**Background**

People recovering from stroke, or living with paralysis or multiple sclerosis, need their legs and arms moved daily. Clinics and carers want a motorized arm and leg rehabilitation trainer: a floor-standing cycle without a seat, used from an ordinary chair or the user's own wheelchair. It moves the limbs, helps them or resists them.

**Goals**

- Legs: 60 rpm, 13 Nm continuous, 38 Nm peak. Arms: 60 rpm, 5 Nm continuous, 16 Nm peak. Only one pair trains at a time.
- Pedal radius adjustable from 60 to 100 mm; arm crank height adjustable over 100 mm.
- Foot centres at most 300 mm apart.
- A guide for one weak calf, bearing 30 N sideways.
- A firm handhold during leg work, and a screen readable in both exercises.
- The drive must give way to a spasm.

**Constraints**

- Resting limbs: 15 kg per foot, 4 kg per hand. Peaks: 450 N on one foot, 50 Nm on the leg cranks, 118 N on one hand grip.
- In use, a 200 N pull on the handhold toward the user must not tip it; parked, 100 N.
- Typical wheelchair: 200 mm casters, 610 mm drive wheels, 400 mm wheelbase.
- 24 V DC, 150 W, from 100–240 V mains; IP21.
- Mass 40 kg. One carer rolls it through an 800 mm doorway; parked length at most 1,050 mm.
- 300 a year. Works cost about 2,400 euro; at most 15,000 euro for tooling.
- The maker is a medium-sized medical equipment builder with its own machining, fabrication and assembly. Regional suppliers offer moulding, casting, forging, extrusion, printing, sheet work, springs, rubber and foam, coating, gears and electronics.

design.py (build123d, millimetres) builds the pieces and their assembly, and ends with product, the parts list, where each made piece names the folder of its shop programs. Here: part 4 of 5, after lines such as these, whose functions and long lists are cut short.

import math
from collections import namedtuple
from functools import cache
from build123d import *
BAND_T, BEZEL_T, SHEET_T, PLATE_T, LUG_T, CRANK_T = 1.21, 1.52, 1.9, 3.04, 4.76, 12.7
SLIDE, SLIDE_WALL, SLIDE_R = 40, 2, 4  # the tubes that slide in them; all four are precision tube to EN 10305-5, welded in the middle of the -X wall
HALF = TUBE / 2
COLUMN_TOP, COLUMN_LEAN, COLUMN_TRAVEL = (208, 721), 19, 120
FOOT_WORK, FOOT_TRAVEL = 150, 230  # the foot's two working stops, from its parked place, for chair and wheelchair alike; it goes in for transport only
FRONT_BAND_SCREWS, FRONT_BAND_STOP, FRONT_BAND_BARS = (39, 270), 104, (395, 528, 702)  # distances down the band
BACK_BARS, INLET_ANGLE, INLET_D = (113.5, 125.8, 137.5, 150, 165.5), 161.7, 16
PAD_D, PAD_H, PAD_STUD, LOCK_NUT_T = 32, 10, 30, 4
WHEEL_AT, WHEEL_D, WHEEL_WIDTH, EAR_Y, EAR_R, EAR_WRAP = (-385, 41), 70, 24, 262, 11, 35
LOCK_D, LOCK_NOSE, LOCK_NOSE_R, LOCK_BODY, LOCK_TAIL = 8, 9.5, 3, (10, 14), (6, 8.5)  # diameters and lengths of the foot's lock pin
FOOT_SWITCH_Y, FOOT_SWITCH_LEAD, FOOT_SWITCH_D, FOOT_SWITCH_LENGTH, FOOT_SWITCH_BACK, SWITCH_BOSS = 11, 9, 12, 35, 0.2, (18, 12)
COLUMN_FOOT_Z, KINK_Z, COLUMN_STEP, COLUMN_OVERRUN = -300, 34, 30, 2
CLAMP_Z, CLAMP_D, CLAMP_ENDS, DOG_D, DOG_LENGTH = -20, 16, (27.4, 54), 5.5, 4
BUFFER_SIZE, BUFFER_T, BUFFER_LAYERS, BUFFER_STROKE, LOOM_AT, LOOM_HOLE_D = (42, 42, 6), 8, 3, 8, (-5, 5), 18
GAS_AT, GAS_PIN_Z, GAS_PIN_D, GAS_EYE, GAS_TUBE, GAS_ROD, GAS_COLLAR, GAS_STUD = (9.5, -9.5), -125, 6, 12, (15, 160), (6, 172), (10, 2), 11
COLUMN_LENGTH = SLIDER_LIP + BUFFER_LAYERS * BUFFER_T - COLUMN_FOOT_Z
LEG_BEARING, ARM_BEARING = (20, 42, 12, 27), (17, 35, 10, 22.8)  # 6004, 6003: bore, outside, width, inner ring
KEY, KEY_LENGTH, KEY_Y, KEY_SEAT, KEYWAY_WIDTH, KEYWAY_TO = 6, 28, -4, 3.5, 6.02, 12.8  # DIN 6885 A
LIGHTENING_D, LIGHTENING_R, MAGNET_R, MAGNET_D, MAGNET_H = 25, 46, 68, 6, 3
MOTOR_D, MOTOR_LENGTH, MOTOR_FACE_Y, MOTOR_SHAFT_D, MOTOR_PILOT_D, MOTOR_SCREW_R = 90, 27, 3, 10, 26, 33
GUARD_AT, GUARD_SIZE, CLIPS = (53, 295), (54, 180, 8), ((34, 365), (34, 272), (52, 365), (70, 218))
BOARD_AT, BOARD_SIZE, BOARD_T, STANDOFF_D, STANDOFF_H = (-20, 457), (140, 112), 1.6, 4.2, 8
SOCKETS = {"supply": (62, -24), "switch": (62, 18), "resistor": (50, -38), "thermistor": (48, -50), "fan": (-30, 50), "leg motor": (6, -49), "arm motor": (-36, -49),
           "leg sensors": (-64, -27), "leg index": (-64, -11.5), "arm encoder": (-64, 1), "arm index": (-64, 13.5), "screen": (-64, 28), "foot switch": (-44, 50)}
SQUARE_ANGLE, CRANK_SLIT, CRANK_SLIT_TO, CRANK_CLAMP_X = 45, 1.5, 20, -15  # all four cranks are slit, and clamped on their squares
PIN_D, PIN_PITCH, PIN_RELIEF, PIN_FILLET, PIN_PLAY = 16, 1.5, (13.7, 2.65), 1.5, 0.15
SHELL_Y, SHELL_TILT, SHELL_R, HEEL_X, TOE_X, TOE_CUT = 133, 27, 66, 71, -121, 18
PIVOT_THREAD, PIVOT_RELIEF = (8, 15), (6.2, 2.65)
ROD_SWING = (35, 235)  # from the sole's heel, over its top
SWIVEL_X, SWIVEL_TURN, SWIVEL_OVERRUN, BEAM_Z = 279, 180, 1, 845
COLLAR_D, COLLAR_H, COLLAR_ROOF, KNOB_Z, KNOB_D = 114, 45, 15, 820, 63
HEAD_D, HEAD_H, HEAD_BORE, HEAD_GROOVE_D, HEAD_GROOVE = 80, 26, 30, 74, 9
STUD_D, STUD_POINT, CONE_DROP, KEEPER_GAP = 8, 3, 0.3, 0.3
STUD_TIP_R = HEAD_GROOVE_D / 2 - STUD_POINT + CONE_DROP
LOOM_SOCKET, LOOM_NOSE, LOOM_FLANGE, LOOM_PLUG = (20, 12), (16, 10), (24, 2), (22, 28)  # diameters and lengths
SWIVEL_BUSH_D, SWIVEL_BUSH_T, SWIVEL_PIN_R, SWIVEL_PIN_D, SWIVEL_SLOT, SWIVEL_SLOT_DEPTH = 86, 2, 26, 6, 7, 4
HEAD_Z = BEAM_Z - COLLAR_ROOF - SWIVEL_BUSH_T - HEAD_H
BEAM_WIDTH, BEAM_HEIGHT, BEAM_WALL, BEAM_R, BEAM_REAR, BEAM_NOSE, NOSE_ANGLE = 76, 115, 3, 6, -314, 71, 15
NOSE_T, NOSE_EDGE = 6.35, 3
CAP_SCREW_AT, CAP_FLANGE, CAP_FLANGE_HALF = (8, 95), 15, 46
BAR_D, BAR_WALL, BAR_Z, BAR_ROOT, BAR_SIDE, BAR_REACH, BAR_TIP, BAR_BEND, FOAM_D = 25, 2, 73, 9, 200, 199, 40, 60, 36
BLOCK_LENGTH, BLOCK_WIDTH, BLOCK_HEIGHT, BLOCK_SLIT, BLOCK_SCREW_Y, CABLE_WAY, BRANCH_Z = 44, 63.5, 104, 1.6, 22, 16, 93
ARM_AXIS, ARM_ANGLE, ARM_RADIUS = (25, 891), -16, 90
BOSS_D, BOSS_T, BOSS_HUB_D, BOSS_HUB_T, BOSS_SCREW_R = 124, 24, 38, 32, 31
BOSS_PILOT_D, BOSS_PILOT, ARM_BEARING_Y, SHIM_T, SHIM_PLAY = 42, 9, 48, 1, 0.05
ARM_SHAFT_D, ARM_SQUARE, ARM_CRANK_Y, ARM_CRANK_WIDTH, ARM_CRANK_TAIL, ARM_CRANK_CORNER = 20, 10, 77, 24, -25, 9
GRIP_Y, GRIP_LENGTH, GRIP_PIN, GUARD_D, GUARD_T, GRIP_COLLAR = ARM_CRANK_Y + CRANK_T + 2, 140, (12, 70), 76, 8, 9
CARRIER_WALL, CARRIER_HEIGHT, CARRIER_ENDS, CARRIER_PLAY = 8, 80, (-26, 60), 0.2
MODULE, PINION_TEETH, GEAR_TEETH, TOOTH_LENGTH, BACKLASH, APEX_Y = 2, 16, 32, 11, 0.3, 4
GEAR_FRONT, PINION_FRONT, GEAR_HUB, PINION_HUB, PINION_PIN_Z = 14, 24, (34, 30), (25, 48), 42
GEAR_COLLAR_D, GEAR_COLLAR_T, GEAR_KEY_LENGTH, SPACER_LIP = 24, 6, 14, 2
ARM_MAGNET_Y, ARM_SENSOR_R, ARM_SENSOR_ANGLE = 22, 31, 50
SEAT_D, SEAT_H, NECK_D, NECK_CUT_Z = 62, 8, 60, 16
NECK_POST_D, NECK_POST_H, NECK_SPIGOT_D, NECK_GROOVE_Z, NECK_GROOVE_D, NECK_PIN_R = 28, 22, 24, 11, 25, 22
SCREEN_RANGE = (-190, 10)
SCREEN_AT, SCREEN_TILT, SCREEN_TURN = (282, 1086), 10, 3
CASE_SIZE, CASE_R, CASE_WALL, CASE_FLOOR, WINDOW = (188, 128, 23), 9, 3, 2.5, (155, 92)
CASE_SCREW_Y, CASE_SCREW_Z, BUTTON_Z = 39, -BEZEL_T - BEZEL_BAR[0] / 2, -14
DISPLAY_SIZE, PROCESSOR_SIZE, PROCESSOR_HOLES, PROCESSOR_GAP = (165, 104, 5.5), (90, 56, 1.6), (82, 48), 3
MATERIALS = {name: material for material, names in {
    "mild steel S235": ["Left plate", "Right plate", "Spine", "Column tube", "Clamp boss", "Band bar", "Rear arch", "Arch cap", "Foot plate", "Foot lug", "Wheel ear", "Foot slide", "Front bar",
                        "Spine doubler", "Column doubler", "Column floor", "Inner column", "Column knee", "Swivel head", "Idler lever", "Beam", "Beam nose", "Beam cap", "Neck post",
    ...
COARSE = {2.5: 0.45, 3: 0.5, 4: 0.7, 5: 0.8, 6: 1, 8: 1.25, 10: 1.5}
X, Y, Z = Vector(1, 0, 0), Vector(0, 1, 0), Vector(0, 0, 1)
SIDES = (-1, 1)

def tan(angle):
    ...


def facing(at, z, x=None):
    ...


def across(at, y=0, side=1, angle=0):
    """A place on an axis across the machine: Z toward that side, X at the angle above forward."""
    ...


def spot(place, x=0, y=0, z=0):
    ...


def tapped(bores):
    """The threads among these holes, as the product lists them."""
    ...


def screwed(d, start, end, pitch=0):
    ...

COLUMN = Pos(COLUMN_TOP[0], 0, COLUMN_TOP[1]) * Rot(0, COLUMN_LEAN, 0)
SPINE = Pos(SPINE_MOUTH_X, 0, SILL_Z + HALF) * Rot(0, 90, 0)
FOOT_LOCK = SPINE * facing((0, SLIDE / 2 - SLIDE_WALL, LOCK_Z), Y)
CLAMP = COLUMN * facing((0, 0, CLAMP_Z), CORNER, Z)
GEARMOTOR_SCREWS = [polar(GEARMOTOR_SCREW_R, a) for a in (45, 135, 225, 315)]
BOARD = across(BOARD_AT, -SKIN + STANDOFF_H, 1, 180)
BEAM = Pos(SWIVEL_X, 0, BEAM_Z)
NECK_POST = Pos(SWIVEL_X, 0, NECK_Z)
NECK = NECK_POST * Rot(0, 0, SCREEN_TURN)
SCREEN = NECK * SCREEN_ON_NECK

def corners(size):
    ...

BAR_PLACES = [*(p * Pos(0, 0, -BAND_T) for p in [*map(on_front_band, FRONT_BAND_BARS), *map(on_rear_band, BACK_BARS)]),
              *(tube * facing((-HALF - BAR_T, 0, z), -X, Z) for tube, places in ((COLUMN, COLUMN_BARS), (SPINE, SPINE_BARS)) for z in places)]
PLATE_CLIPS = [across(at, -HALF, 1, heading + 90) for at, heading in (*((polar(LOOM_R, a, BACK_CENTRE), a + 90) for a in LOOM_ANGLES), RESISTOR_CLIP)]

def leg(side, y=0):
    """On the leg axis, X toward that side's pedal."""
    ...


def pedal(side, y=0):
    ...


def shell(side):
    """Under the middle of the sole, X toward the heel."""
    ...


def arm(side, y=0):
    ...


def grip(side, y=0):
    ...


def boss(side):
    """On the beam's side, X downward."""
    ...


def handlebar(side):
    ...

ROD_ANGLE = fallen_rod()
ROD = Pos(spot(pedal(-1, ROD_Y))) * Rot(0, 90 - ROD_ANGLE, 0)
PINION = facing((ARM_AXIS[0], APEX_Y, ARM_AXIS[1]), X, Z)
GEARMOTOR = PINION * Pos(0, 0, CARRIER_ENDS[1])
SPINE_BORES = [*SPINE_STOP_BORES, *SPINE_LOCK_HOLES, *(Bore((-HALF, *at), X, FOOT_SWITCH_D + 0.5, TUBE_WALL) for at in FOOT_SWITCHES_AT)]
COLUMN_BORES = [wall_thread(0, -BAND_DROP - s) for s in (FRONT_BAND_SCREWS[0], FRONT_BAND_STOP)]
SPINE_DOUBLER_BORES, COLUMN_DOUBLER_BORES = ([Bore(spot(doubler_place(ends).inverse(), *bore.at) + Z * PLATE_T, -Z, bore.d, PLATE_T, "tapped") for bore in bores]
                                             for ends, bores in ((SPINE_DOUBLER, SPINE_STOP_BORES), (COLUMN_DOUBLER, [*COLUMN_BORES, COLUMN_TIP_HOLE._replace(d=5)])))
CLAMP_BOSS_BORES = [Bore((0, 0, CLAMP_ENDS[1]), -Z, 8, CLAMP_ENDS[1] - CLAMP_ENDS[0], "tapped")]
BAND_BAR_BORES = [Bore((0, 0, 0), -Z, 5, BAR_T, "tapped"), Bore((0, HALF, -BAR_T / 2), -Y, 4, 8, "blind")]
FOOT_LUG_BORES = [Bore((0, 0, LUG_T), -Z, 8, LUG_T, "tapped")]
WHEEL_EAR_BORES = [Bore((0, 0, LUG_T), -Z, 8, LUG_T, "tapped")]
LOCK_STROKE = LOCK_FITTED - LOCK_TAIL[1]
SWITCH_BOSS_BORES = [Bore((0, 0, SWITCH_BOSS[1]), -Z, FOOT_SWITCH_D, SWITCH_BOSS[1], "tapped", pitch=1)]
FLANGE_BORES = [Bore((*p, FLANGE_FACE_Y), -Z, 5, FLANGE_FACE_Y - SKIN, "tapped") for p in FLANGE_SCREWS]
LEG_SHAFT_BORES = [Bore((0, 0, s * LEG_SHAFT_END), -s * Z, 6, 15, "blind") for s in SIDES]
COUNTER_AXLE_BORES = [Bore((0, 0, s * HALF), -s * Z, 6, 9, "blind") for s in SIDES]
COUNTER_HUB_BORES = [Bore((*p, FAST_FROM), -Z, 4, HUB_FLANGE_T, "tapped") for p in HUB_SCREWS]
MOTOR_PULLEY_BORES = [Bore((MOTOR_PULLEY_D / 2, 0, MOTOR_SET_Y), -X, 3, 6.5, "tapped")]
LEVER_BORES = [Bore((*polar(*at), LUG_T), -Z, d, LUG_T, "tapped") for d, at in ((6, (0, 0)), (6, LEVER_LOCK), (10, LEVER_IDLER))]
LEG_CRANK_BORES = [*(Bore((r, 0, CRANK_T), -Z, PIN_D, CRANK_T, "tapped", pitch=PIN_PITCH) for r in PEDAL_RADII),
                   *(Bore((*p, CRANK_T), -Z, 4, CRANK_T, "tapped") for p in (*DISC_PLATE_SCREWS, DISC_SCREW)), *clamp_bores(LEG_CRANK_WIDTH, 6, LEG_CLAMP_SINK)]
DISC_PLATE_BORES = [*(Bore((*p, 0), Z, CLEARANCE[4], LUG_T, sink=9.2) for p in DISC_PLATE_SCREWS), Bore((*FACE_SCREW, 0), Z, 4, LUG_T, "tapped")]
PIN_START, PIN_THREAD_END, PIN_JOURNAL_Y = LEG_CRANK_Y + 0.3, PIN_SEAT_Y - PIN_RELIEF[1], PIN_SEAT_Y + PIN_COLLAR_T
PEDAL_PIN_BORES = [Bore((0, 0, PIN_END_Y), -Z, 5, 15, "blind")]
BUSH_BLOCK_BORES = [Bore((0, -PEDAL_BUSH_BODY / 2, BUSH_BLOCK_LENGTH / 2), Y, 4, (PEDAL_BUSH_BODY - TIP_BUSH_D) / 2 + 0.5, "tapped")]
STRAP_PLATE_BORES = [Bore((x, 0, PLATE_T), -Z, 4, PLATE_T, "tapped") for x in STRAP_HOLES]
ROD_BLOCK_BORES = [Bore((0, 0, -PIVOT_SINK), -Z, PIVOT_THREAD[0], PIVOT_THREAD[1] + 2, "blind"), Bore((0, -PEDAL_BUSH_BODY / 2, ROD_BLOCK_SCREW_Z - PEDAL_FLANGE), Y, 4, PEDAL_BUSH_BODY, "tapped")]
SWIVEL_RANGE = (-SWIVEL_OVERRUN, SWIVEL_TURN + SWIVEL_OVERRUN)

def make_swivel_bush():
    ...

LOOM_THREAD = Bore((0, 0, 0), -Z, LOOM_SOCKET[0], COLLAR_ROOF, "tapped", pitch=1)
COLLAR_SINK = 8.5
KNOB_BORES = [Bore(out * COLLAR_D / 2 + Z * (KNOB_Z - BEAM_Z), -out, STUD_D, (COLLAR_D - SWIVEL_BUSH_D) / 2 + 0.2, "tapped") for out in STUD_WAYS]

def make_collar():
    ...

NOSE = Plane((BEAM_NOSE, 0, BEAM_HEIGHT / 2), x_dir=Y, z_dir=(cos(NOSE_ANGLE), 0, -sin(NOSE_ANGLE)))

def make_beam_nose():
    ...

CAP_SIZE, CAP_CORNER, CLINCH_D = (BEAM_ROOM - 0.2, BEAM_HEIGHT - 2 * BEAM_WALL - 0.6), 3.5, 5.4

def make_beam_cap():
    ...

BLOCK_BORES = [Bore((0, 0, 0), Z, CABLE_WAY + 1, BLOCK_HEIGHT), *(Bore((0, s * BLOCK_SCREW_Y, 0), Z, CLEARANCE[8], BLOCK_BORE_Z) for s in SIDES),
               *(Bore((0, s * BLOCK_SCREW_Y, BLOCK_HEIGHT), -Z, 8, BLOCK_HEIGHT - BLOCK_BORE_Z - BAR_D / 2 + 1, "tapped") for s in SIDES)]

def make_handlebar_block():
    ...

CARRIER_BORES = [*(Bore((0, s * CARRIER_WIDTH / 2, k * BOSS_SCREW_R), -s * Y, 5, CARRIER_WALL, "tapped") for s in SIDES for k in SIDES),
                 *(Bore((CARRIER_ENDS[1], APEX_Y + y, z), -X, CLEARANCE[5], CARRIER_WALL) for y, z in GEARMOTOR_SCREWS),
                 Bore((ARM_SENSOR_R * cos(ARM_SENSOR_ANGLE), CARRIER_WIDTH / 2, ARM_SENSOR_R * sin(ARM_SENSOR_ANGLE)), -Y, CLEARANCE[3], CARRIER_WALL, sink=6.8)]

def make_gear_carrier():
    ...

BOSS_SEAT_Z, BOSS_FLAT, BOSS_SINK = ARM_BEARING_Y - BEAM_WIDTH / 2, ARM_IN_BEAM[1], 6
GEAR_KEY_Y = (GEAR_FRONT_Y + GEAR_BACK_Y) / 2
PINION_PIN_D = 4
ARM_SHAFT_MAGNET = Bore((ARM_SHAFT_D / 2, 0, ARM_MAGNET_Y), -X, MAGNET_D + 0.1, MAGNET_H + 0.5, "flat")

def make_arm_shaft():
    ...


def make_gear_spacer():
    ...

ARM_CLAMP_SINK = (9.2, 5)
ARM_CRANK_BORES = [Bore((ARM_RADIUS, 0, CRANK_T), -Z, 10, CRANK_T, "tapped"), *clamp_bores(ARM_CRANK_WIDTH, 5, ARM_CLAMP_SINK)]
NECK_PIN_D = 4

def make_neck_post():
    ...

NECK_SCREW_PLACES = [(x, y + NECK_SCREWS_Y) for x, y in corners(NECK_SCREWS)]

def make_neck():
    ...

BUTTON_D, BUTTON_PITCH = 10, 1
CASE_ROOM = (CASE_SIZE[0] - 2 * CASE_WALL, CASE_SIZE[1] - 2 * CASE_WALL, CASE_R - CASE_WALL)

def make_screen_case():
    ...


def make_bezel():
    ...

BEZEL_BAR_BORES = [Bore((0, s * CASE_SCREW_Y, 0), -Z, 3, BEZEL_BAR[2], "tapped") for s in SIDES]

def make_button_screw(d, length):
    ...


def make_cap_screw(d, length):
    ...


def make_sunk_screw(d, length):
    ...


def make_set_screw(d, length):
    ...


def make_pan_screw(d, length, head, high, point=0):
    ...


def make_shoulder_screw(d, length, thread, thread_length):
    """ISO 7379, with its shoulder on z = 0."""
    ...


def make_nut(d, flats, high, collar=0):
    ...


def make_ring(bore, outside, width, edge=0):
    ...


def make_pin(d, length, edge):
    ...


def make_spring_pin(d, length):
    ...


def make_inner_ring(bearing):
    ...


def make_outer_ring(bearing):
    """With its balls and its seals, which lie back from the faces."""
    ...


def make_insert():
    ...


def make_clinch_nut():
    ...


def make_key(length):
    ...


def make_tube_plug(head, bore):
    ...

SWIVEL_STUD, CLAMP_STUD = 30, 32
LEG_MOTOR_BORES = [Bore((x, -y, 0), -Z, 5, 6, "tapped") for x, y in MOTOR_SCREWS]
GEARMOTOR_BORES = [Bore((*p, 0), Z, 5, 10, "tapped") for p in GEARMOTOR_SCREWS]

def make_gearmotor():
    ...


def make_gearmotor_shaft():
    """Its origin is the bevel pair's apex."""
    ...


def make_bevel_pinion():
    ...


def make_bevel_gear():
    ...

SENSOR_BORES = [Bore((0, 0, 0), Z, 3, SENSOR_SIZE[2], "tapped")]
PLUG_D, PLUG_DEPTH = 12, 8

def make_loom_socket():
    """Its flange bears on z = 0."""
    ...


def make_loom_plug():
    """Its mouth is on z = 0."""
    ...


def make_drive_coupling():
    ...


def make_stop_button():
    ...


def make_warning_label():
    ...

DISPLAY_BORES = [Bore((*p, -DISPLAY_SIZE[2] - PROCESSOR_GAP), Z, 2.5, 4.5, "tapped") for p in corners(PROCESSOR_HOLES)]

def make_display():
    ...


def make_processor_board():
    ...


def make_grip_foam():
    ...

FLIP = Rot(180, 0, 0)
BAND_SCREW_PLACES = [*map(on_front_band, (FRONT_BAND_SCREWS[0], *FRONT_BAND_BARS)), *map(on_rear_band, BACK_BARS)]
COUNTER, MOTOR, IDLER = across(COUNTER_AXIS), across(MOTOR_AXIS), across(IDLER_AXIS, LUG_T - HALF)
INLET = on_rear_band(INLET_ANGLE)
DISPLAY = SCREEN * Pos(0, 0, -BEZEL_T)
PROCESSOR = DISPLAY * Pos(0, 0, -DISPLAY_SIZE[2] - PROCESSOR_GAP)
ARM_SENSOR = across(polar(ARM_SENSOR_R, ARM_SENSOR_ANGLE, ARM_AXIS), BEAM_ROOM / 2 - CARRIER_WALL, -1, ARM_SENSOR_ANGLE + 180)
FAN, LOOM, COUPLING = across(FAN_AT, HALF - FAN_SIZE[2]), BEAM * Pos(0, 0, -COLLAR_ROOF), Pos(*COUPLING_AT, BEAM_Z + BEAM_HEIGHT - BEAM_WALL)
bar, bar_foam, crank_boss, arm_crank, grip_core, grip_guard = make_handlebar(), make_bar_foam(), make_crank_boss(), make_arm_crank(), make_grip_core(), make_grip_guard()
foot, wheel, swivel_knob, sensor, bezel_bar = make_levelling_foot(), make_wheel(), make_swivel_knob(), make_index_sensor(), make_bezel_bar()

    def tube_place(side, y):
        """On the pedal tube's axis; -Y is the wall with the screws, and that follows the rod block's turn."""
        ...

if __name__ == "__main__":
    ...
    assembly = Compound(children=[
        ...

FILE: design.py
        BEAM * NOSE.location * make_beam_nose(),  # Beam nose-1
        BEAM * facing((BEAM_REAR, 0, BEAM_HEIGHT / 2), -X, -Y) * make_beam_cap(),  # Beam cap-1
        *[BEAM * place * make_warning_label() for place in (NOSE.location * Pos(0, 0, NOSE_T), facing((BEAM_REAR, 0, BEAM_HEIGHT / 2), -X, -Y))],  # Warning label
        *[BEAM * across((BEAM_REAR + CAP_SCREW_AT[0], CAP_SCREW_AT[1]), s * BEAM_WIDTH / 2, s) * make_button_screw(4, 8) for s in SIDES],  # Beam cap screw
        *[BEAM * across((BEAM_REAR + CAP_SCREW_AT[0], CAP_SCREW_AT[1]), s * (CAP_SIZE[0] / 2 - SHEET_T), -s) * make_clinch_nut() for s in SIDES],  # Beam cap nut
        BEAM * make_collar(),  # Collar-1
        Pos(SWIVEL_X, 0, HEAD_Z) * make_swivel_bush(),  # Swivel bush-1
        BEAM * Pos(SWIVEL_PIN_R, 0, -20) * make_pin(SWIVEL_PIN_D, 20, 0.6),  # Swivel pin-1
        *[across((SWIVEL_X, KNOB_Z), s * STUD_TIP_R, s) * swivel_knob for s in SIDES],  # Swivel knob
        BEAM * facing((-HEAD_GROOVE_D / 2 - KEEPER_GAP - 16, 0, KNOB_Z - BEAM_Z), -X) * make_set_screw(STUD_D, 16),  # Keeper screw, thread lock-1
        LOOM * make_loom_socket(),  # Loom socket-1
        LOOM * Pos(0, 0, -LOOM_FLANGE[1]) * make_loom_plug(),  # Loom plug-1
        COUPLING * make_drive_coupling(),  # Drive coupling-1
        BEAM * Pos(0, 0, BEAM_WALL) * make_handlebar_block(),  # Handlebar block-1
        *[BEAM * Pos(0, s * BLOCK_SCREW_Y, COLLAR_SINK - COLLAR_ROOF) * FLIP * make_cap_screw(8, 110) for s in SIDES],  # Collar screw
        *[handlebar(s) * bar for s in SIDES],  # Handlebar
        *[handlebar(s) * bar_foam for s in SIDES],  # Handlebar foam
        *[handlebar(s) * facing((BAR_REACH, BAR_TIP, 0), -Y) * make_tube_plug(30, BAR_D - 2 * BAR_WALL) for s in SIDES],  # End plug
        Pos(ARM_AXIS[0], 0, ARM_AXIS[1]) * make_gear_carrier(),  # Gear carrier-1
        GEARMOTOR * make_gearmotor(),  # Arm gearmotor-1
        PINION * make_gearmotor_shaft(),  # Arm gearmotor shaft-1
        *[GEARMOTOR * Pos(*p, -CARRIER_WALL) * FLIP * make_cap_screw(5, 16) for p in GEARMOTOR_SCREWS],  # Gearmotor screw
        PINION * make_bevel_pinion(),  # Bevel pinion-1
        PINION * facing((-12, 0, PINION_PIN_Z), X) * make_spring_pin(PINION_PIN_D, 24),  # Pinion pin-1
        across(ARM_AXIS, APEX_Y, -1, ARM_ANGLE) * make_bevel_gear(),  # Bevel gear-1
        arm(1) * facing((ARM_SHAFT_D / 2 - KEY_SEAT, 0, GEAR_KEY_Y), X, Z) * make_key(GEAR_KEY_LENGTH),  # Gear key-1
        arm(1) * make_gear_spacer(),  # Gear spacer-1
        arm(1) * make_arm_shaft(),  # Arm shaft-1
        arm(1) * facing((ARM_SHAFT_D / 2 - ARM_SHAFT_MAGNET.depth, 0, ARM_MAGNET_Y), X) * make_pin(MAGNET_D, MAGNET_H, 0.15),  # Index magnet-2
        ARM_SENSOR * sensor,  # Index sensor-2
        ARM_SENSOR * Pos(0, 0, CARRIER_PLAY / 2 + 0.04 - CARRIER_WALL) * FLIP * make_sunk_screw(3, 12),  # Arm sensor screw-1
        *[boss(s) * crank_boss for s in SIDES],  # Crank boss
        *[boss(s) * Pos(k * BOSS_SCREW_R, 0, BOSS_T - BOSS_SINK) * make_cap_screw(5, 30) for s in SIDES for k in SIDES],  # Boss screw
        *[arm(s, ARM_BEARING_Y) * make_outer_ring(ARM_BEARING) for s in SIDES],  # Arm bearing outer
        *[arm(s, ARM_BEARING_Y) * make_inner_ring(ARM_BEARING) for s in SIDES],  # Arm bearing inner
        *[arm(s, ARM_BEARING_Y + ARM_BEARING[2] + SHIM_PLAY) * make_ring(25, ARM_BEARING[1] - 0.1, SHIM_T) for s in SIDES],  # Bearing shim
        *[arm(s, ARM_CRANK_Y) * arm_crank for s in SIDES],  # Arm crank
        *[arm(s, ARM_CRANK_Y) * facing((CRANK_CLAMP_X, ARM_CLAMP_SINK[1] - ARM_CRANK_WIDTH / 2, CRANK_T / 2), -Y) * make_cap_screw(5, 16) for s in SIDES],  # Crank clamp screw
        *[grip(s, -2) * make_ring(10.5, 20, 2) for s in SIDES],  # Thrust washer
        *[grip(s) * make_shoulder_screw(*GRIP_PIN, 10, 16) for s in SIDES],  # Grip pin
        *[grip(s) * grip_core for s in SIDES],  # Grip core
        *[grip(s, GRIP_COLLAR) * grip_guard for s in SIDES],  # Grip guard
        *[grip(s, GRIP_COLLAR + GUARD_T) * make_grip_foam() for s in SIDES],  # Grip foam
        *[grip(s, GRIP_LENGTH) * make_tube_plug(30, BAR_D - 2 * BAR_WALL) for s in SIDES],  # End plug
        # Screen
        NECK_POST * make_neck_post(),  # Neck post-1
        NECK_POST * Pos(NECK_PIN_R, 0, -SEAT_H) * make_pin(NECK_PIN_D, 12, 0.4),  # Neck pin-1
        NECK * make_neck(),  # Neck-1
        NECK * facing((0.5 - NECK_D / 2, 0, NECK_GROOVE_Z), -X) * make_insert(),  # Neck insert-1
        NECK * facing((-NECK_GROOVE_D / 2 - 16, 0, NECK_GROOVE_Z), -X) * make_set_screw(6, 16),  # Friction screw-1
        SCREEN * make_screen_case(),  # Screen case-1
        *[SCREEN * Pos(*p, CASE_FLOOR - CASE_SIZE[2]) * make_pan_screw(3.5, 9.5, 6.6, 2.9, 2.8) for p in NECK_SCREW_PLACES],  # Neck screw
        DISPLAY * make_bezel(),  # Bezel-1
        *[SCREEN * facing((s * (CASE_SIZE[0] / 2 - CASE_WALL - 0.02), 0, CASE_SCREW_Z), s * X, Z) * bezel_bar for s in SIDES],  # Bezel bar
        *[SCREEN * facing((s * (CASE_SIZE[0] / 2 - 0.04), k * CASE_SCREW_Y, CASE_SCREW_Z), s * X) * make_sunk_screw(3, 8) for s in SIDES for k in SIDES],  # Bezel screw
        DISPLAY * make_display(),  # Touch display-1
        PROCESSOR * make_processor_board(),  # Processor board-1
        *[PROCESSOR * Pos(*p, -PROCESSOR_SIZE[2]) * FLIP * make_pan_screw(2.5, 5, 5, 2.1) for p in corners(PROCESSOR_HOLES)],  # Processor screw
        SCREEN * facing((0, CASE_SIZE[1] / 2, BUTTON_Z), Y) * make_stop_button(),  # Stop button-1
        SCREEN * facing((0, CASE_ROOM[1] / 2, BUTTON_Z), -Y, X) * make_nut(BUTTON_D, 12, 2.5),  # Button nut-1
    ])

    WHITE, GREY, SILVER, BLACK, ZINC = "#f4f5f3 paint", "#8d8f92 paint", "#a9abad paint", "black plastic", "zinc steel"
    LEG_MOTOR = "flat brushless motor 24 V 90 W, 0.44 Nm rated, 1.3 Nm peak, 2000 rpm, with Hall sensors and encoder"
    ARM_MOTOR = "geared DC motor 24 V 60 W, 2.7 Nm rated, 8.4 Nm peak, 240 rpm, with encoder and suppression"

    # It carries the column's 135 N at mid stroke, so that the column stays where it is let go
    GAS_SPRING_UNIT = "gas spring 15 / 6, stroke 130, 120 N, with eye and M5 stud"

    def unit(name, material, finish, grams=None, threads=None):
        return {"bought": name, "material": material, "finish": finish, **({"grams": grams} if grams else {}), **({"threads": threads} if threads else {})}

    def inside(d, start, end, pitch=0):
        return [{**thread, "male": False} for thread in screwed(d, start, end, pitch)]

    def copies(name, *numbers):
        """Copies by number: copies("Sole", 2) is the second, copies("Sole", 1, 2) the first to the second."""
        return [f"{name}-{k}" for k in range(numbers[0], numbers[-1] + 1)]

    def each(number, *names):
        return [f"{name}-{number}" for name in names]

    FINISHES = {
        WHITE: ["Left plate", "Right plate", "Spine", "Column tube", "Spine doubler", "Column doubler", "Column floor", "Clamp boss", "Band bar", "Bearing flange", "Sole", "Shell wall",
                "Beam", "Beam nose", "Beam cap", "Collar", "Crank boss", "Neck post", "Dowel block", "Switch boss"],
        GREY: ["Rear arch", "Arch cap", "Foot plate", "Foot lug", "Wheel ear", "Foot slide", "Front bar"],
        "chrome": ["Inner column", "Column knee", "Swivel head", "Leg crank", "Arm shaft", "Arm crank"],
        BLACK: ["Guide bush", "Slider", "Pedal bush", "Swivel bush", "Grip core", "Grip guard", "Lock sleeve"],
        "blackened steel": ["Leg shaft", "Counter axle", "Counter hub", "Motor pulley", "Rod block", "Gear spacer", "Bush block", "Brake cup", "Brake spring", "Lock spring"],
        "aluminium": ["Crank pulley", "Counter pulley", "Pedal tube", "Calf rod", "Handlebar block", "Gear carrier", "Bezel bar", "Motor plate", "Disc plate", "Idler roller"],
        "stainless steel": ["Front band", "Rear band", "Handlebar", "Brake washer"], "nickel": ["Pedal pin", "Rod pivot", "Lock pin"], ZINC: ["Idler lever", "Strap plate"],
        "black rubber": ["Sole pad", "Wall pad", "Column buffer"], "#f4f5f3 plastic": ["Crank disc", "Neck"], "#d9dcde paint": ["Screen case"], SILVER: ["Bezel"], "green": ["Motor board"],
    }

    THREADS = {name: tapped(bores) for name, bores in {
        "Spine": SPINE_BORES, "Column tube": COLUMN_BORES, "Spine doubler": SPINE_DOUBLER_BORES, "Column doubler": COLUMN_DOUBLER_BORES, "Clamp boss": CLAMP_BOSS_BORES, "Band bar": BAND_BAR_BORES,
        "Foot lug": FOOT_LUG_BORES, "Wheel ear": WHEEL_EAR_BORES, "Bearing flange": FLANGE_BORES, "Leg shaft": LEG_SHAFT_BORES,
        "Counter axle": COUNTER_AXLE_BORES, "Counter hub": COUNTER_HUB_BORES, "Motor pulley": MOTOR_PULLEY_BORES, "Idler lever": LEVER_BORES, "Leg crank": LEG_CRANK_BORES,
        "Strap plate": STRAP_PLATE_BORES, "Rod block": ROD_BLOCK_BORES, "Collar": [*KNOB_BORES, LOOM_THREAD], "Handlebar block": BLOCK_BORES, "Gear carrier": CARRIER_BORES,
        "Arm crank": ARM_CRANK_BORES, "Bezel bar": BEZEL_BAR_BORES, "Disc plate": DISC_PLATE_BORES, "Bush block": BUSH_BLOCK_BORES, "Pedal pin": PEDAL_PIN_BORES,
        "Switch boss": SWITCH_BOSS_BORES}.items()}
    THREADS["Pedal pin"] += screwed(PIN_D, PIN_START, PIN_THREAD_END, PIN_PITCH)
    THREADS["Rod pivot"] = screwed(PIVOT_THREAD[0], -PIVOT_THREAD[1], -PIVOT_RELIEF[1])
    MADE = {name: {"folder": name.lower().replace(" ", "_"), "material": MATERIALS[name], "finish": finish, **({"threads": THREADS[name]} if name in THREADS else {})}
            for finish, names in FINISHES.items() for name in names}
    MADE["Foot boss"] = {**MADE["Clamp boss"], "finish": GREY}

    # The pedal pins and every screw of the two drives, the grips and the pedal tubes are set with medium thread lock; the friction screw and the rod pivots have a nylon patch.
    # All bearings have rubber seals on both sides.
    STANDARD = {
        "ISO7380 M3x6": ["Board screw"], "ISO7380 M4x6": ["Bush block screw"], "ISO7380 M4x8": ["Edge screw", "Beam cap screw", "Resistor screw", "Face screw, locking patch"],
        "ISO7380 M4x10": ["Hub screw", "Rod block screw"], "ISO7380 M4x16": ["Disc screw, locking patch"], "ISO7380 M5x6": ["Short band screw"], "ISO7380 M5x8": ["Band screw", "Flange screw, thread lock", "Motor screw"],
        "ISO7380 M5x12": ["Stop screw", "Post screw"], "ISO7380 M6x8": ["Axle screw"], "ISO7380 M6x16": ["Crank screw, thread lock"], "ISO7380 M10x30": ["Idler screw"],
        "ISO4762 M5x16": ["Gearmotor screw", "Crank clamp screw", "Pedal screw, thread lock"], "ISO4762 M5x30": ["Boss screw"], "ISO4762 M6x20": ["Leg clamp screw"], "ISO4762 M8x110": ["Collar screw"],
        "ISO10642 M3x8": ["Leg sensor screw", "Bezel screw"], "ISO10642 M3x12": ["Arm sensor screw"], "ISO10642 M4x10": ["Strap screw"], "ISO10642 M4x16": ["Disc plate screw, locking patch"],
        "ISO4026 M3x5": ["Pulley screw"], "ISO4026 M6x16": ["Friction screw"], "ISO4026 M8x16": ["Keeper screw, thread lock"],
        "ISO7045 M2.5x5": ["Processor screw"], "TAPPING 3.5x9.5": ["Neck screw"], "TAPPING 4.8x9.5": ["Fan screw"], "CLINCH M4": ["Beam cap nut"],
        "ISO4035 M8": ["Lock nut"], "ISO4035 M10": ["Idler nut"], "ISO7040 M5": ["Gas spring nut"],
        "ISO7089 M10": ["Thrust washer", "Rod washer"], "DIN137 M10": ["Wave washer"], "DIN6799 9": ["Axle clip"],
        "INSERT M6x8": ["Neck insert"], "STANDOFF M3x8": ["Board standoff"], "STANDOFF M4x10": ["Resistor standoff"],
        "ISO2338 4x12": ["Neck pin", "Plate dowel", "Rod pin"], "MAGNET 6x3": ["Index magnet"],
        "BEARING 6004": ["Leg bearing inner", "Leg bearing outer"], "BEARING 6003": ["Arm bearing inner", "Arm bearing outer"],
        "BEARING 6001": ["Counter bearing inner", "Counter bearing outer"], "BEARING 6200": ["Idler bearing inner", "Idler bearing outer"],
    }
    SCREW_FINISH = {**dict.fromkeys(["Band screw", "Short band screw", "Stop screw", "Beam cap screw", "Boss screw", "Bezel screw", "Crank screw, thread lock", "Strap screw"], ZINC),
                    **dict.fromkeys(["Edge screw", "Board standoff", "Resistor standoff"], WHITE)}
    # A unit of several materials is listed with the one that carries its load
    UNITS = {
        "Transport wheel": unit("polyurethane wheel 70 x 24, bore 10", "TPU", "#77787a plastic", 80),
        "Wheel axle": unit("shoulder screw ISO 7379 10 x 25", "steel", ZINC, threads=screwed(8, 0, -13)),
        "Lever screw": unit("flanged button head screw ISO 7380-2 M6 x 8", "steel", "blackened steel", threads=screwed(6, 0, -8)),
        "Tip bush": unit("flanged polymer plain bush ISO 3547, 10 x 12 x 15", "PA6", BLACK),
        "Foot switch": unit("inductive proximity switch M12 x 1, flush, 4 mm, PNP normally closed, 24 V 10 mA", "brass", "nickel", 20, screwed(FOOT_SWITCH_D, 0, FOOT_SWITCH_LENGTH - 5, 1)),
        "Switch nut": unit("panel nut M12 x 1", "brass", "nickel", threads=inside(FOOT_SWITCH_D, 0, 4, 1)),
        "Gas spring tube": unit(GAS_SPRING_UNIT, "steel", "#1c1c1e paint", 90), "Gas spring rod": unit(GAS_SPRING_UNIT, "steel", "chrome", threads=screwed(5, 0, -GAS_STUD)),
        "Gas spring pin": unit("slotted spring pin ISO 8752 6 x 40", "spring steel", "blackened steel"),
        "Grip pin": unit("shoulder screw ISO 7379 12 x 70", "steel", "blackened steel", threads=screwed(10, 0, -16)),
        "Levelling foot": unit("levelling foot 32, M8 x 30, with clear non-slip pad", "steel", "clear", 25, screwed(8, PAD_H, PAD_H + PAD_STUD)),
        "Bar plug": unit("ribbed tube plug 38", "TPE", "#3a3a3c plastic", 6), "End plug": unit("ribbed tube plug 25, head 30", "TPE", BLACK, 4),
        "Column knob": unit("fluted knob 40 with steel stud M8 x 36, dog point", "steel", BLACK, 35, screwed(8, 0, CLAMP_STUD)),
        "Swivel knob": unit("disc knob 63 with steel stud M8 x 30, cone point", "steel", BLACK, 50, screwed(STUD_D, STUD_POINT, SWIVEL_STUD)),
        "Swivel pin": unit("hardened dowel pin ISO 8734 6 x 20", "bearing steel 100Cr6", "steel"), "Cable clip": unit("self-adhesive cable clip 16 x 16", "PA6", BLACK),
        # The left pack sets the bevel pair's backlash, the right one the shaft's end play
        "Bearing shim": unit("pack of shim rings DIN 988 25 x 35, 0.5 to 1.5 thick", "spring steel", "steel"),
        "Pulley key": unit("parallel key DIN 6885 A 6 x 6 x 28", "steel", "steel"), "Gear key": unit("parallel key DIN 6885 A 6 x 6 x 14", "steel", "steel"),
        "Crank washer": unit("large washer ISO 7094 M6", "steel", ZINC),
        # The motor belt is rolled on over its pulleys, and its own stretch to 733 gives and keeps its tension
        "Crank belt": unit("ribbed belt 8 PJ 711", "rubber EPDM", "black rubber"), "Motor belt": unit("elastic ribbed belt 4 PJ 711", "rubber EPDM", "black rubber"),
        "Leg motor": unit(LEG_MOTOR, "aluminium", "#2b2d30 paint", 600, tapped(LEG_MOTOR_BORES)), "Leg motor shaft": unit(LEG_MOTOR, "steel", "steel"),
        "Arm gearmotor": unit(ARM_MOTOR, "steel", "#2b2d30 paint", 1300, tapped(GEARMOTOR_BORES)), "Arm gearmotor shaft": unit(ARM_MOTOR, "steel", "steel"),
        # Only the teeth are hard; the pinion's hub is cross-drilled with its shaft, the gear's has a keyway
        "Bevel pinion": unit("hardened bevel gear, module 2, 16 teeth", "case-hardening steel 16MnCr5", "blackened steel"),
        "Bevel gear": unit("hardened bevel gear, module 2, 32 teeth", "case-hardening steel 16MnCr5", "blackened steel"),
        "Pinion pin": unit("slotted spring pin ISO 8752 4 x 24", "spring steel", "blackened steel"),
        "Motor post": unit("hexagon spacer M5 x 28", "steel", ZINC, threads=inside(5, 0, HALF + MOTOR_FACE_Y)),
        "Index sensor": unit("Hall switch 5 V in a flat case", "PBT-GF30", BLACK, 4, tapped(SENSOR_BORES)),
        "Brake resistor": unit("aluminium-housed brake resistor 6.8 ohm 100 W, with thermistor and thermal cut-out", "aluminium", "aluminium", 240),
        "Fan": unit("fan 60 x 15, 24 V 1.5 W, 30 m3/h", "PBT-GF30", BLACK, 35),
        "Loom socket": unit("keyed panel socket M20 x 1, 17 contacts, 24 V 10 A", "brass", "nickel", 25,
                            screwed(LOOM_SOCKET[0], 0, LOOM_SOCKET[1], 1) + screwed(LOOM_NOSE[0], -LOOM_FLANGE[1], -LOOM_FLANGE[1] - LOOM_NOSE[1], 1)),
        "Loom plug": unit("keyed cable plug with coupling nut, 17 contacts, 24 V 10 A", "brass", "nickel", 30, inside(LOOM_NOSE[0], 0, -LOOM_NOSE[1] - 1, 1)),
        "Drive coupling": unit("keyed and latched pair of cable plugs, 9 contacts, 24 V 10 A, on an adhesive mount", "PA6", "#e9e6da plastic", 10),
        "Rocker switch": unit("snap-in rocker switch 24 V DC 10 A", "PA6", BLACK, 5),
        "Supply inlet": unit("locking DC panel socket 24 V 10 A", "PA6", BLACK, 10, screwed(INLET_D, 0, -16, 1) + inside(PLUG_D, 2, 2 - PLUG_DEPTH, 1)),
        "Inlet nut": unit("panel nut M16 x 1", "brass", "nickel", threads=inside(INLET_D, 0, 3, 1)),
        "Supply plug": unit("locking DC plug 24 V 10 A", "PA6", BLACK, 12, screwed(PLUG_D, 0, 1 - PLUG_DEPTH, 1)),
        "Mains adapter": unit("medical desktop power supply, class II, 100-240 V to 24 V 6.25 A 150 W, fused", "PC", BLACK, 700),
        "Mains plug": unit("moulded Europlug 250 V 2.5 A", "PVC", BLACK, 20),
        "Instep strap": unit("hook-and-loop strap 50 mm", "fabric", "#17171a rubber", 15), "Strap patch": unit("self-adhesive hook tape 50 x 50", "fabric", "#17171a rubber", 2),
        "Handlebar foam": unit("foam grip tube 25 x 36", "foam", "#333436 rubber", 40), "Grip foam": unit("foam grip tube 25 x 36, 123 long", "foam", "#333436 rubber", 12),
        "Rod foam": unit("shaped foam grip 22 x 40 x 150, closed at one end", "foam", "#333436 rubber", 18),
        # One faces the user in either exercise
        "Warning label": unit("self-adhesive vinyl label 56 x 36, printed: Do not stand up by this trainer", "PVC", "#f2c230 plastic"),
        "Touch display": unit("7 inch touch display module 800 x 480, 5 V 2 W", "glass", "#1d1b1e plastic", 170, tapped(DISPLAY_BORES)),
        "Processor board": unit("single-board computer 24 V 3 W with display and serial ports", "FR4", "#1f6b3a plastic", 40),
        "Stop button": unit("latching flat push button M10, two normally closed contacts, 24 V 1 A", "stainless steel 304", "stainless steel", 6, screwed(BUTTON_D, 0, -10, BUTTON_PITCH)),
        "Button nut": unit("panel nut M10 x 1", "brass", "nickel", threads=inside(BUTTON_D, 0, 2.5, BUTTON_PITCH)),
    }

    def shell_body(n):
        return [*each(n, "Pedal tube", "Sole", "Shell wall", "Sole pad", "Wall pad", "Instep strap", "Strap patch", "Strap plate", "Rod block", "Rod block screw", "Rod pivot"),
                *each(n, "Pedal bush", "Bush block", "Tip bush", "Bush block screw"), *copies("Strap screw", 2 * n - 1, 2 * n)]

    def grip_body(n):
        return [*each(n, "Grip core", "Grip guard", "Grip foam"), f"End plug-{n + 2}"]

    def both(*names):
        return each(1, *names) + each(2, *names)

    BODIES = {
        "frame": ["Left plate-1"],
        "front foot": [*each(1, "Foot slide", "Front bar", "Slider", "Lock sleeve", "Lock spring"), *both("Bar plug", "Foot boss"), *copies("Levelling foot", 3, 4), *copies("Lock nut", 5, 6)],
        "left wheel": ["Transport wheel-1"], "right wheel": ["Transport wheel-2"],
        "leg crank": [*each(1, "Leg shaft", "Pulley key", "Crank pulley", "Index magnet"), *copies("Disc plate screw, locking patch", 1, 8),
                      *both("Leg bearing inner", "Leg crank", "Crank disc", "Disc plate", "Disc screw, locking patch", "Face screw, locking patch", "Crank washer", "Crank screw, thread lock"),
                      *both("Leg clamp screw", "Pedal pin", "Brake washer", "Brake spring", "Brake cup", "Pedal screw, thread lock")],
        "countershaft": [*each(1, "Counter hub", "Counter pulley"), *both("Counter bearing outer"), *copies("Hub screw", 1, 4)],
        "leg rotor": each(1, "Leg motor shaft", "Motor pulley", "Pulley screw"),
        "idler": [*both("Idler bearing outer"), "Idler roller-1"],
        "foot lock": ["Lock pin-1"],
        "left shell": [*shell_body(1), *each(1, "Rod washer", "Wave washer")], "right shell": shell_body(2),
        "calf rod": each(1, "Calf rod", "Rod foam", "Rod pin"),
        "column knob": ["Column knob-1"], "left knob": ["Swivel knob-1"], "right knob": ["Swivel knob-2"],
        "column": [*each(1, "Inner column", "Column knee", "Swivel head", "Gas spring tube", "Gas spring pin"), "Slider-2"],
        "arm unit": [*each(1, "Beam", "Beam nose", "Beam cap", "Collar", "Swivel bush", "Swivel pin", "Handlebar block", "Gear carrier", "Arm gearmotor", "Arm sensor screw", "Neck post", "Neck pin"),
                     *both("Beam cap screw", "Beam cap nut", "Collar screw", "Handlebar", "Handlebar foam", "End plug", "Crank boss", "Arm bearing outer", "Bearing shim"),
                     *each(1, "Keeper screw, thread lock", "Loom socket", "Loom plug", "Drive coupling"), *copies("Gearmotor screw", 1, 4), *copies("Boss screw", 1, 4), "Index sensor-2", *both("Warning label")],
        "arm crank": [*each(1, "Arm shaft", "Bevel gear", "Gear key", "Gear spacer"), "Index magnet-2", *copies("Thrust washer", 2, 3), *both("Arm bearing inner", "Arm crank", "Crank clamp screw", "Grip pin")],
        "arm pinion": each(1, "Arm gearmotor shaft", "Bevel pinion", "Pinion pin"),
        "left grip": grip_body(1), "right grip": grip_body(2),
        "screen": [*each(1, "Neck", "Neck insert", "Friction screw", "Screen case", "Bezel", "Touch display", "Processor board", "Stop button", "Button nut"), *both("Bezel bar"),
                   *(c for name in ("Neck screw", "Bezel screw", "Processor screw") for c in copies(name, 1, 4))],
    }

    # The bars are welded while screwed to a thick copy of the right plate; the one over the front foot stays on the right plate, so that the foot can go in
    WELDED_BARS = [*copies("Band bar", 1, 2), *copies("Band bar", 4, len(BAR_PLACES))]
    EDGE_SCREWS = [name.replace("Band bar", "Edge screw") for name in WELDED_BARS]
    LOW_EDGE_SCREW = f"Edge screw-{len(FRONT_BAND_BARS) + len(BACK_BARS)}"  # in line with the wheel's ear, it comes in from behind the arch
    BUFFERS = copies("Column buffer", 1, BUFFER_LAYERS)
    MOTOR_CLIPS, BAND_CLIPS = copies("Cable clip", 1, len(CLIPS)), copies("Cable clip", len(CLIPS) + 1, len(CLIPS) + len(PLATE_CLIPS))

    # Welds are TIG seams, stitched along the foot plates, and made before coating; pads, buffers and the display lie on adhesive film, and the discs on an elastic adhesive that lets the ABS grow
    JOINS = [
        *(["Left plate-1", other, "weld"] for other in [*each(1, "Spine", "Column tube", "Rear arch"), *WELDED_BARS]),
        *(["Rear arch-1", other, "weld"] for other in ["Spine-1", *both("Arch cap", "Foot plate", "Foot lug", "Wheel ear")]),
        *(["Column tube-1", other, "weld"] for other in [*each(1, "Clamp boss", "Column doubler", "Column floor", "Dowel block"), *WELDED_BARS[-5:-3]]),
        *(["Spine-1", other, "weld"] for other in ["Spine doubler-1", "Dowel block-2", *both("Switch boss"), *WELDED_BARS[-3:]]),
        *(["Front bar-1", other, "weld"] for other in ["Foot slide-1", *both("Foot boss")]),
        *([upper, lower, "glue"] for upper, lower in zip(BUFFERS, ["Column floor-1", *BUFFERS])),
        *([name, "Motor plate-1", "glue"] for name in MOTOR_CLIPS), *([name, "Left plate-1", "glue"] for name in BAND_CLIPS), ["Drive coupling-1", "Beam-1", "glue"],
        ["Inner column-1", "Column knee-1", "weld"], ["Column knee-1", "Swivel head-1", "weld"],
        ["Beam-1", "Beam nose-1", "weld"], ["Beam-1", "Neck post-1", "weld"],
        ["Warning label-1", "Beam nose-1", "glue"], ["Warning label-2", "Beam cap-1", "glue"],
        ["Slider-1", "Foot slide-1", "snap"], ["Slider-2", "Inner column-1", "snap"], ["Rocker switch-1", "Left plate-1", "snap"],
        *([standoff, "Left plate-1", "press"] for standoff in [*copies("Board standoff", 1, 4), *both("Resistor standoff")]),
        ["Index magnet-1", "Crank pulley-1", "glue"], ["Index magnet-2", "Arm shaft-1", "glue"], ["Touch display-1", "Bezel-1", "glue"],
        ["Rod foam-1", "Calf rod-1", "press"],  # the foam sleeves are blown on with air, and grip by their own stretch
        ["Swivel bush-1", "Collar-1", "press"], ["Swivel pin-1", "Collar-1", "press"], ["Neck pin-1", "Neck post-1", "press"],
        ["Neck insert-1", "Neck-1", "press"],  # knurled, and sunk in hot
        *(["Pinion pin-1", other, "press"] for other in each(1, "Bevel pinion", "Arm gearmotor shaft")),
        ["Crank pulley-1", "Leg shaft-1", "press"], ["Gas spring pin-1", "Inner column-1", "press"], ["Rod pin-1", "Calf rod-1", "press"],
        *(join for n in (1, 2) for join in (
            [f"Bar plug-{n}", "Front bar-1", "press"], [f"Leg bearing inner-{n}", "Leg shaft-1", "press"],
            [f"Counter bearing outer-{n}", "Counter hub-1", "press"], [f"Arm bearing inner-{n}", "Arm shaft-1", "press"], [f"Beam cap nut-{n}", "Beam cap-1", "press"],
            [f"Sole-{n}", f"Shell wall-{n}", "weld"], [f"Sole-{n}", f"Pedal tube-{n}", "weld"], [f"Sole pad-{n}", f"Sole-{n}", "glue"], [f"Wall pad-{n}", f"Shell wall-{n}", "glue"],
            [f"Strap patch-{n}", f"Shell wall-{n}", "glue"], [f"Tip bush-{n}", f"Bush block-{n}", "press"], [f"Disc plate-{n}", f"Crank disc-{n}", "glue"], [f"Leg crank-{n}", "Leg shaft-1", "clamp"],
            [f"Idler bearing outer-{n}", "Idler roller-1", "press"], [f"Plate dowel-{n}", f"Dowel block-{n}", "press"],
            [f"Handlebar foam-{n}", f"Handlebar-{n}", "press"], [f"End plug-{n}", f"Handlebar-{n}", "press"],
            [f"Bezel bar-{n}", "Bezel-1", "glue"], [f"Arm crank-{n}", "Arm shaft-1", "clamp"], [f"Grip guard-{n}", f"Grip core-{n}", "press"], [f"Grip foam-{n}", f"Grip core-{n}", "press"], [f"End plug-{n + 2}", f"Grip core-{n}", "press"])),
    ]

    def way(place, direction=Z):
        return list(spot(place, *direction) - spot(place))

    def hinge(name, on, place, axis=Y, moves=None, **more):
        return {"name": name, "type": "hinge", "on": on, "moves": moves or name, "at": list(spot(place)), "axis": list(axis), **more}

    def unscrewed(length):
        """The degrees that bring a knob out so far."""
        return round(360 * length / COARSE[8])

    def knob(name, on, place, stud):
        return {**hinge(name, on, place, way(place), range=[0, unscrewed(stud)]), "type": "screw", "pitch": COARSE[8], "comes_out": True}

    # Turned back so far, a stud has left its seat, and its tip rides on the column's corner or in the head's groove
    COLUMN_FREED = {"column knob": unscrewed(DOG_LENGTH + 0.1)}
    SWIVEL_FREED = dict.fromkeys(("left knob", "right knob"), unscrewed(HEAD_GROOVE_D / 2 - STUD_TIP_R + 0.1))
    FOOT_FREED = {"foot lock": LOCK_NOSE - SLIDE_WALL - 1.5}
    COLUMN_ENDS = [0, COLUMN_TRAVEL + COLUMN_OVERRUN]
    SCREEN_ENDS = [end - SCREEN_TURN for end in SCREEN_RANGE]
    ROD_ENDS_AT = [ROD_ANGLE + SHELL_TILT - end for end in ROD_SWING[::-1]]
    LEFT_PEDAL_UP = {"leg crank": 180}
    JOINTS = [
        hinge("leg crank", "frame", leg(1)), hinge("countershaft", "frame", COUNTER), hinge("leg rotor", "frame", MOTOR), hinge("idler", "frame", IDLER),
        # The foot sets a shell; an empty one stays where it is on its pin
        hinge("left shell", "leg crank", pedal(-1, SHELL_Y), holds_by=["Brake washer-1", "Tip bush-1"], after=LEFT_PEDAL_UP),
        hinge("right shell", "leg crank", pedal(1, SHELL_Y), holds_by=["Brake washer-2", "Tip bush-2"]),
        hinge("calf rod", "left shell", ROD, range=ROD_ENDS_AT, holds_by=["Calf rod-1", "Rod block-1"]),
        {"name": "front foot", "type": "slide", "on": "frame", "moves": "front foot", "at": list(spot(SPINE)), "axis": way(SPINE), "range": [0, FOOT_TRAVEL],
         "holds_by": ["Lock pin-1", "Spine-1"], "after": FOOT_FREED},
        {"name": "foot lock", "type": "slide", "on": "front foot", "moves": "foot lock", "at": list(spot(FOOT_LOCK)), "axis": way(FOOT_LOCK, -Z), "range": [0, LOCK_STROKE]},
        {"name": "column", "type": "slide", "on": "frame", "moves": "column", "at": list(spot(COLUMN)), "axis": way(COLUMN), "range": COLUMN_ENDS,
         "holds_by": ["Column knob-1", "Inner column-1"], "after": COLUMN_FREED},
        hinge("swivel", "column", BEAM, Z, "arm unit", range=list(SWIVEL_RANGE), holds_by=["Swivel knob-1", "Swivel head-1"], after=SWIVEL_FREED),
        knob("column knob", "frame", CLAMP, CLAMP_STUD + DOG_LENGTH),
        *(knob(name, "arm unit", across((SWIVEL_X, KNOB_Z), side * COLLAR_D / 2, side), SWIVEL_STUD) for name, side in zip(SWIVEL_FREED, SIDES)),
        hinge("arm crank", "arm unit", arm(1)), hinge("arm pinion", "arm unit", PINION, X),
        hinge("left grip", "arm crank", grip(-1)), hinge("right grip", "arm crank", grip(1)),
        hinge("screen", "arm unit", NECK, Z, range=SCREEN_ENDS, holds_by=["Friction screw-1", "Neck post-1"]),
        hinge("left wheel", "frame", across(WHEEL_AT, -EAR_Y)), hinge("right wheel", "frame", across(WHEEL_AT, EAR_Y)),
    ]

    def put(names, direction=None, travel=40):
        return {"put": [names] if isinstance(names, str) else list(names), **({"from": list(direction), "travel": travel} if direction is not None else {})}

    def group(name, *steps):
        return {"group": name, "steps": list(steps)}

    def shell_steps(n, side):
        up, out, pair = Vector(way(shell(side))), side * Y, (2 * n - 1, 2 * n)
        down, screws = -up, way(tube_place(side, 0), -Y)
        return [
            # The clamp screw goes in slack, and is tightened last, with a long key along the disc's face
            group(f"disc {n}", put(f"Leg crank-{n}"), put(f"Leg clamp screw-{n}", way(leg(side), -Y)), put(f"Crank disc-{n}", -out), put(f"Disc plate-{n}", -out),
                  put([*copies("Disc plate screw, locking patch", 4 * n - 3, 4 * n), f"Disc screw, locking patch-{n}"], -out), put(f"Face screw, locking patch-{n}", out)),
            put(f"@disc {n}", out, 60), put(f"Crank washer-{n}", out), put(f"Crank screw, thread lock-{n}", out),
            # Bushes and brake go on the open pin; the shell slides over them, and a long key draws up the spring through the tube's mouth
            put(f"Pedal pin-{n}", out), put(f"Pedal bush-{n}", out, 140), group(f"bush {n}", put(f"Bush block-{n}"), put(f"Tip bush-{n}", out)), put(f"@bush {n}", out, 50),
            put(f"Brake washer-{n}", out), put(f"Brake spring-{n}", out), put(f"Brake cup-{n}", out),
            group(f"shell {n}", put(f"Sole-{n}"), put(f"Shell wall-{n}", up), put(f"Pedal tube-{n}", down),
                  {"put": [f"Instep strap-{n}"], "in_place": "threaded"}, put(f"Strap plate-{n}", down, 20), put(copies("Strap screw", *pair), up, 20),
                  put(f"Sole pad-{n}", way(shell(side), -X), 270), put(f"Wall pad-{n}", up, 90), put(f"Strap patch-{n}", down, 60)),
            put(f"@shell {n}", out, 140), put(f"Bush block screw-{n}", screws, 20), put(f"Pedal screw, thread lock-{n}", out, 110), put(f"Rod block-{n}", out), put(f"Rod block screw-{n}", screws, 20),
        ]

    def arm_steps(n, side):
        out = side * Y
        return [
            put(each(n, "Arm bearing inner", "Arm bearing outer"), out, 60), group(f"boss {n}", put(f"Crank boss-{n}"), put(f"Bearing shim-{n}", -out)),
            put(f"@boss {n}", out, 80), put(copies("Boss screw", 2 * n - 1, 2 * n), out),
            group(f"grip {n}", put(f"Grip core-{n}"), put(f"Grip guard-{n}", -out), put(f"Grip foam-{n}", out, 150), put(f"Grip pin-{n}", out, 170),
                  put(f"Thrust washer-{n + 1}", -out), put(f"Arm crank-{n}", -out), put(f"End plug-{n + 2}", out)),
            put(f"@grip {n}", out), put(f"Crank clamp screw-{n}", way(arm(side), -Y)),
        ]

    def handlebar_steps(n, side):
        return [group(f"handlebar {n}", put(f"Handlebar-{n}"), {"put": [f"Handlebar foam-{n}"], "along": f"Handlebar-{n}"}, put(f"End plug-{n}", -side * Y, 20)),
                put(f"@handlebar {n}", side * Y, 60)]

    ORDER = [
        group("rear foot", put("Rear arch-1"), put("Arch cap-1", -Y), put("Arch cap-2", Y), put(both("Foot plate"), -Z), put(both("Wheel ear", "Foot lug"), -X), put("Spine-1", -Z, 60), put("Spine doubler-1", -Z),
              put(["Dowel block-2", *both("Switch boss")], Z)),
        group("column socket", put("Column tube-1"), put("Clamp boss-1", way(CLAMP)), put("Column doubler-1", way(COLUMN, X)), put("Column floor-1", way(COLUMN, -Z)), put("Dowel block-1", Y)),
        group("weldment", put("Left plate-1"), put(WELDED_BARS, Y), put("@column socket", Y, 70), put("@rear foot", -Z, 120), put([*copies("Board standoff", 1, 4), *both("Resistor standoff")], -Y)),
        *(group(f"foot {n}", put(f"Levelling foot-{n}"), put(f"Lock nut-{n + 2}", Z)) for n in range(1, 5)),
        group("foot slide", put("Foot slide-1"), put("Front bar-1", (1, 0, -1)), put(both("Foot boss"), -Z), put("Bar plug-1", -Y), put("Bar plug-2", Y), put("@foot 3", -Z), put("@foot 4", -Z),
              put("Guide bush-1", -X, 560)),
        # Squeezed together, the lock goes into the slide's end until it springs into both holes; its pin is held down again while spine and slide are pushed together
        put("Lock sleeve-1"), put("Lock spring-1", Y), put("Lock pin-1", Y),
        {**put("@foot slide", X, 130), "aside": {"Lock pin-1": list(-Y * (LOCK_NOSE + 0.2)), "Lock sleeve-1": list(Y * (SLIDE_WALL + 0.2))}}, put("Slider-1", -X),
        {**put("@weldment", -X, 550), "aside": {"Lock pin-1": list(-Y * FOOT_FREED["foot lock"])}}, put("Stop screw-1", -Z, 20), put("@foot 1", -Z), put("@foot 2", -Z),
        put(both("Transport wheel"), -X, 80), put("Wheel axle-1", -Y, 50), put("Wheel axle-2", Y, 50), put("Lock nut-1", Y), put("Lock nut-2", -Y),
        put("Bearing flange-1", -Y), put(copies("Flange screw, thread lock", 1, 4), Y),
        group("idler", put("Idler roller-1"), *(put(each(n, "Idler bearing inner", "Idler bearing outer"), Y) for n in (1, 2)), put("Idler screw-1", Y), put("Thrust washer-1", -Y), put("Idler lever-1", -Y), put("Idler nut-1", -Y)),
        put("@idler", Y), put(both("Lever screw"), -Y), put(BAND_CLIPS, Y), put(both("Foot switch"), Z, 20), put(both("Switch nut"), Z, 25),
        put("Brake resistor-1", Y), put(both("Resistor screw"), Y), put("Motor board-1", Y), put(copies("Board screw", 1, 4), Y), put("Rocker switch-1", -Y),
        group("leg shaft", put("Leg shaft-1"), put("Pulley key-1", way(leg(1), X)), put("Crank pulley-1", -Y, 80), put("Index magnet-1", Y),
              *(put(each(n, "Leg bearing inner", "Leg bearing outer"), side * Y) for n, side in enumerate(SIDES, 1))),
        put("@leg shaft", Y, 90),
        group("countershaft", put("Counter hub-1"), put(each(1, "Counter bearing outer", "Counter bearing inner"), -Y), put(each(2, "Counter bearing outer", "Counter bearing inner"), Y),
              put("Counter axle-1", -Y, 60), put("Axle clip-1", -X, 20)),
        put("@countershaft", Y, 60), put("Axle screw-1", -Y), {"put": ["Crank belt-1"], "in_place": "wound"}, put("Counter pulley-1", Y), put(copies("Hub screw", 1, 4), Y),
        put(copies("Motor post", 1, 3), Y), put(copies("Post screw", 1, 3), -Y),
        group("leg motor", put(each(1, "Leg motor", "Leg motor shaft")), put("Motor plate-1", Y), put(copies("Motor screw", 1, 3), Y), put("Motor pulley-1", Y), put("Pulley screw-1", X, 20),
              put("Index sensor-1", Y), put("Leg sensor screw-1", -Y, 20), put(MOTOR_CLIPS, Y)),
        put("@leg motor", Y, 60), put(copies("Post screw", 4, 6), Y), {"put": ["Motor belt-1"], "in_place": "wound"},
        group("column", put("Inner column-1"), put("Column knee-1", way(COLUMN)), put("Swivel head-1", Z), put("Guide bush-2", way(COLUMN, -Z), 340), put("Slider-2", way(COLUMN, -Z)),
              put(each(1, "Gas spring tube", "Gas spring rod"), way(COLUMN, -Z), 200), put("Gas spring pin-1", -Y, 50)),
        *(put(buffer, way(COLUMN), COLUMN_LENGTH + 10) for buffer in BUFFERS), put("@column", way(COLUMN), 350), put("Column knob-1", way(CLAMP)),
        put("Gas spring nut-1", way(COLUMN, -Z), 15), put(both("Plate dowel"), Y, 20),
        group("right plate", put("Right plate-1"), put("Bearing flange-2", Y), put(copies("Flange screw, thread lock", 5, 8), -Y), put("Band bar-3", -Y), put("Edge screw-3", Y),
              put("Fan-1", -Y), put(copies("Fan screw", 1, 4), Y)),
        {"put": ["@right plate"], "path": [[0, 80, 0], [0, 0, 130]]}, put("Axle screw-2", Y),
        put([name for name in EDGE_SCREWS if name != LOW_EDGE_SCREW], Y), {"put": [LOW_EDGE_SCREW], "path": [[0, 40, 0], [-60, 0, 0]]},
        put("Front band-1", (1, 0, 0.3)), put(["Stop screw-2", "Short band screw-1"], way(COLUMN, X)),
        group("rear band", put("Rear band-1"), put("Supply inlet-1", way(INLET)), put("Inlet nut-1", way(INLET, -Z))), put("@rear band", (-1, 0, 0.25)),
        *(put(f"Band screw-{k}", way(place), 20) for k, place in enumerate(BAND_SCREW_PLACES, 1)),
        *shell_steps(1, -1), *shell_steps(2, 1),
        group("calf rod", put("Calf rod-1"), put("Rod foam-1", way(ROD), 160), put("Rod pin-1", Y, 20)), put("@calf rod", -Y, 90),
        put("Rod washer-1", -Y, 20), put("Wave washer-1", -Y, 20), put("Rod pivot-1", -Y, 50), put("Rod pivot-2", Y, 50),
        group("collar", put("Collar-1"), put("Swivel pin-1", -Z), put("Swivel bush-1", -Z), put("Loom socket-1", -Z, 50)),
        group("arm drive", put("Gear carrier-1"), put(each(1, "Arm gearmotor", "Arm gearmotor shaft"), X, 50), put(copies("Gearmotor screw", 1, 4), -X, 100), put("Bevel pinion-1", -X, 100),
              put("Pinion pin-1", way(PINION, X)), put("Index sensor-2", Z, 60), put("Arm sensor screw-1", Y)),
        group("arm shaft", put("Arm shaft-1"), put(["Index magnet-2", "Gear key-1"], way(arm(1), X))),
        group("beam cap", put("Beam cap-1"), put("Beam cap nut-1", Y, 20), put("Beam cap nut-2", -Y, 20), put("Warning label-2", -X)),
        group("arm unit", put("Beam-1"), put("Beam nose-1", X), put("Neck post-1", Z), put("Neck pin-1", Z), put("Handlebar block-1", -X, 350), *handlebar_steps(1, -1), *handlebar_steps(2, 1),
              put("@collar", -Z), put(both("Collar screw"), -Z, 130), put("@arm drive", -X, 300), put("Bevel gear-1", -X, 110), put("@arm shaft", Y, 140), put("Gear spacer-1", -Y, 70),
              {"put": ["Drive coupling-1"], "path": [[0, 0, -2], [-90, 0, 0]]},
              *arm_steps(1, -1), *arm_steps(2, 1), put("@beam cap", -X), put("Beam cap screw-1", -Y), put("Beam cap screw-2", Y), put("Loom plug-1", -Z), put("Warning label-1", way(BEAM * NOSE.location))),
        put("@arm unit", Z, 60), put("Keeper screw, thread lock-1", -X, 25), put("Swivel knob-1", -Y), put("Swivel knob-2", Y),
        group("display", put("Bezel-1"), put(both("Bezel bar"), way(SCREEN, -Z)), put("Touch display-1", way(SCREEN, -Z)), put("Processor board-1", way(SCREEN, -Z)), put(copies("Processor screw", 1, 4), way(SCREEN, -Z))),

        group("screen", put("Neck-1"), put("Neck insert-1", way(NECK, -X)), put("Screen case-1", way(SCREEN)), put(copies("Neck screw", 1, 4), way(SCREEN)), put("Stop button-1", way(SCREEN, Y)),
              put("Button nut-1", way(SCREEN, -Y), 20), put("@display", way(SCREEN)), put(copies("Bezel screw", 1, 2), way(SCREEN, -X)), put(copies("Bezel screw", 3, 4), way(SCREEN, X))),
        put("@screen", Z), put("Friction screw-1", way(NECK, -X)),
        put("Supply plug-1", way(INLET)), put("Mains adapter-1", Z), put("Mains plug-1", Z),
    ]

    def cable(d, *legs, finish="black rubber"):
        """A cable through corners, given as (body, point, point, ...) legs; each corner is rounded to four diameters or what fits."""
        stops = [(body, Vector(p)) for body, *points in legs for p in points]
        runs = [b - a for (_, a), (_, b) in zip(stops, stops[1:])]
        through = [(*stops[0], runs[0])]
        for k, (before, after) in enumerate(zip(runs, runs[1:]), 1):
            body, corner = stops[k]
            room = min(run.length * (0.95 if end else 0.49) for run, end in ((before, k == 1), (after, k == len(runs) - 1)))
            reach = min(4 * d * tan(before.get_angle(after) / 2), room)
            through += [(body, corner + run.normalized() * s * reach, run) for s, run in zip(SIDES, (before, after))] if reach > 0.5 else [(body, corner, after)]
        through.append((*stops[-1], runs[-1]))
        return {"d": d, "finish": finish, "through": [[body, list(point), list(run.normalized())] for body, point, run in through]}

    def from_socket(name, lane):
        """Out of a socket of the motor board, to the lane at that y."""
        mouth = spot(BOARD, *SOCKETS[name], BOARD_T + 6)
        return mouth, Vector(mouth.X, lane, mouth.Z)

    def up_the_column(name, lane, x, y):
        """From the board through a clip and a slack loop into the column, and up to the plug in the swivel head; x and y are its place in the bundle."""
        clip_x, loop_z, plug_z = CLIPS[2][0], 285, spot(LOOM).Z - LOOM_FLANGE[1] - LOOM_PLUG[1]
        beside_spring = (LOOM_AT[0] + x, LOOM_AT[1] + y)
        return [("frame", *from_socket(name, lane), (clip_x, lane, 395), (clip_x, lane, loop_z), (80, lane, loop_z), spot(COLUMN, beside_spring[0], lane, -COLUMN_LENGTH - 55),
                 spot(COLUMN, *beside_spring, -COLUMN_LENGTH - 15)),
                ("column", spot(COLUMN, *beside_spring, COLUMN_FOOT_Z + 60), spot(COLUMN, *beside_spring, KINK_Z)), ("arm unit", (SWIVEL_X + x - 2, y, plug_z - 13), (SWIVEL_X + x, y, plug_z))]
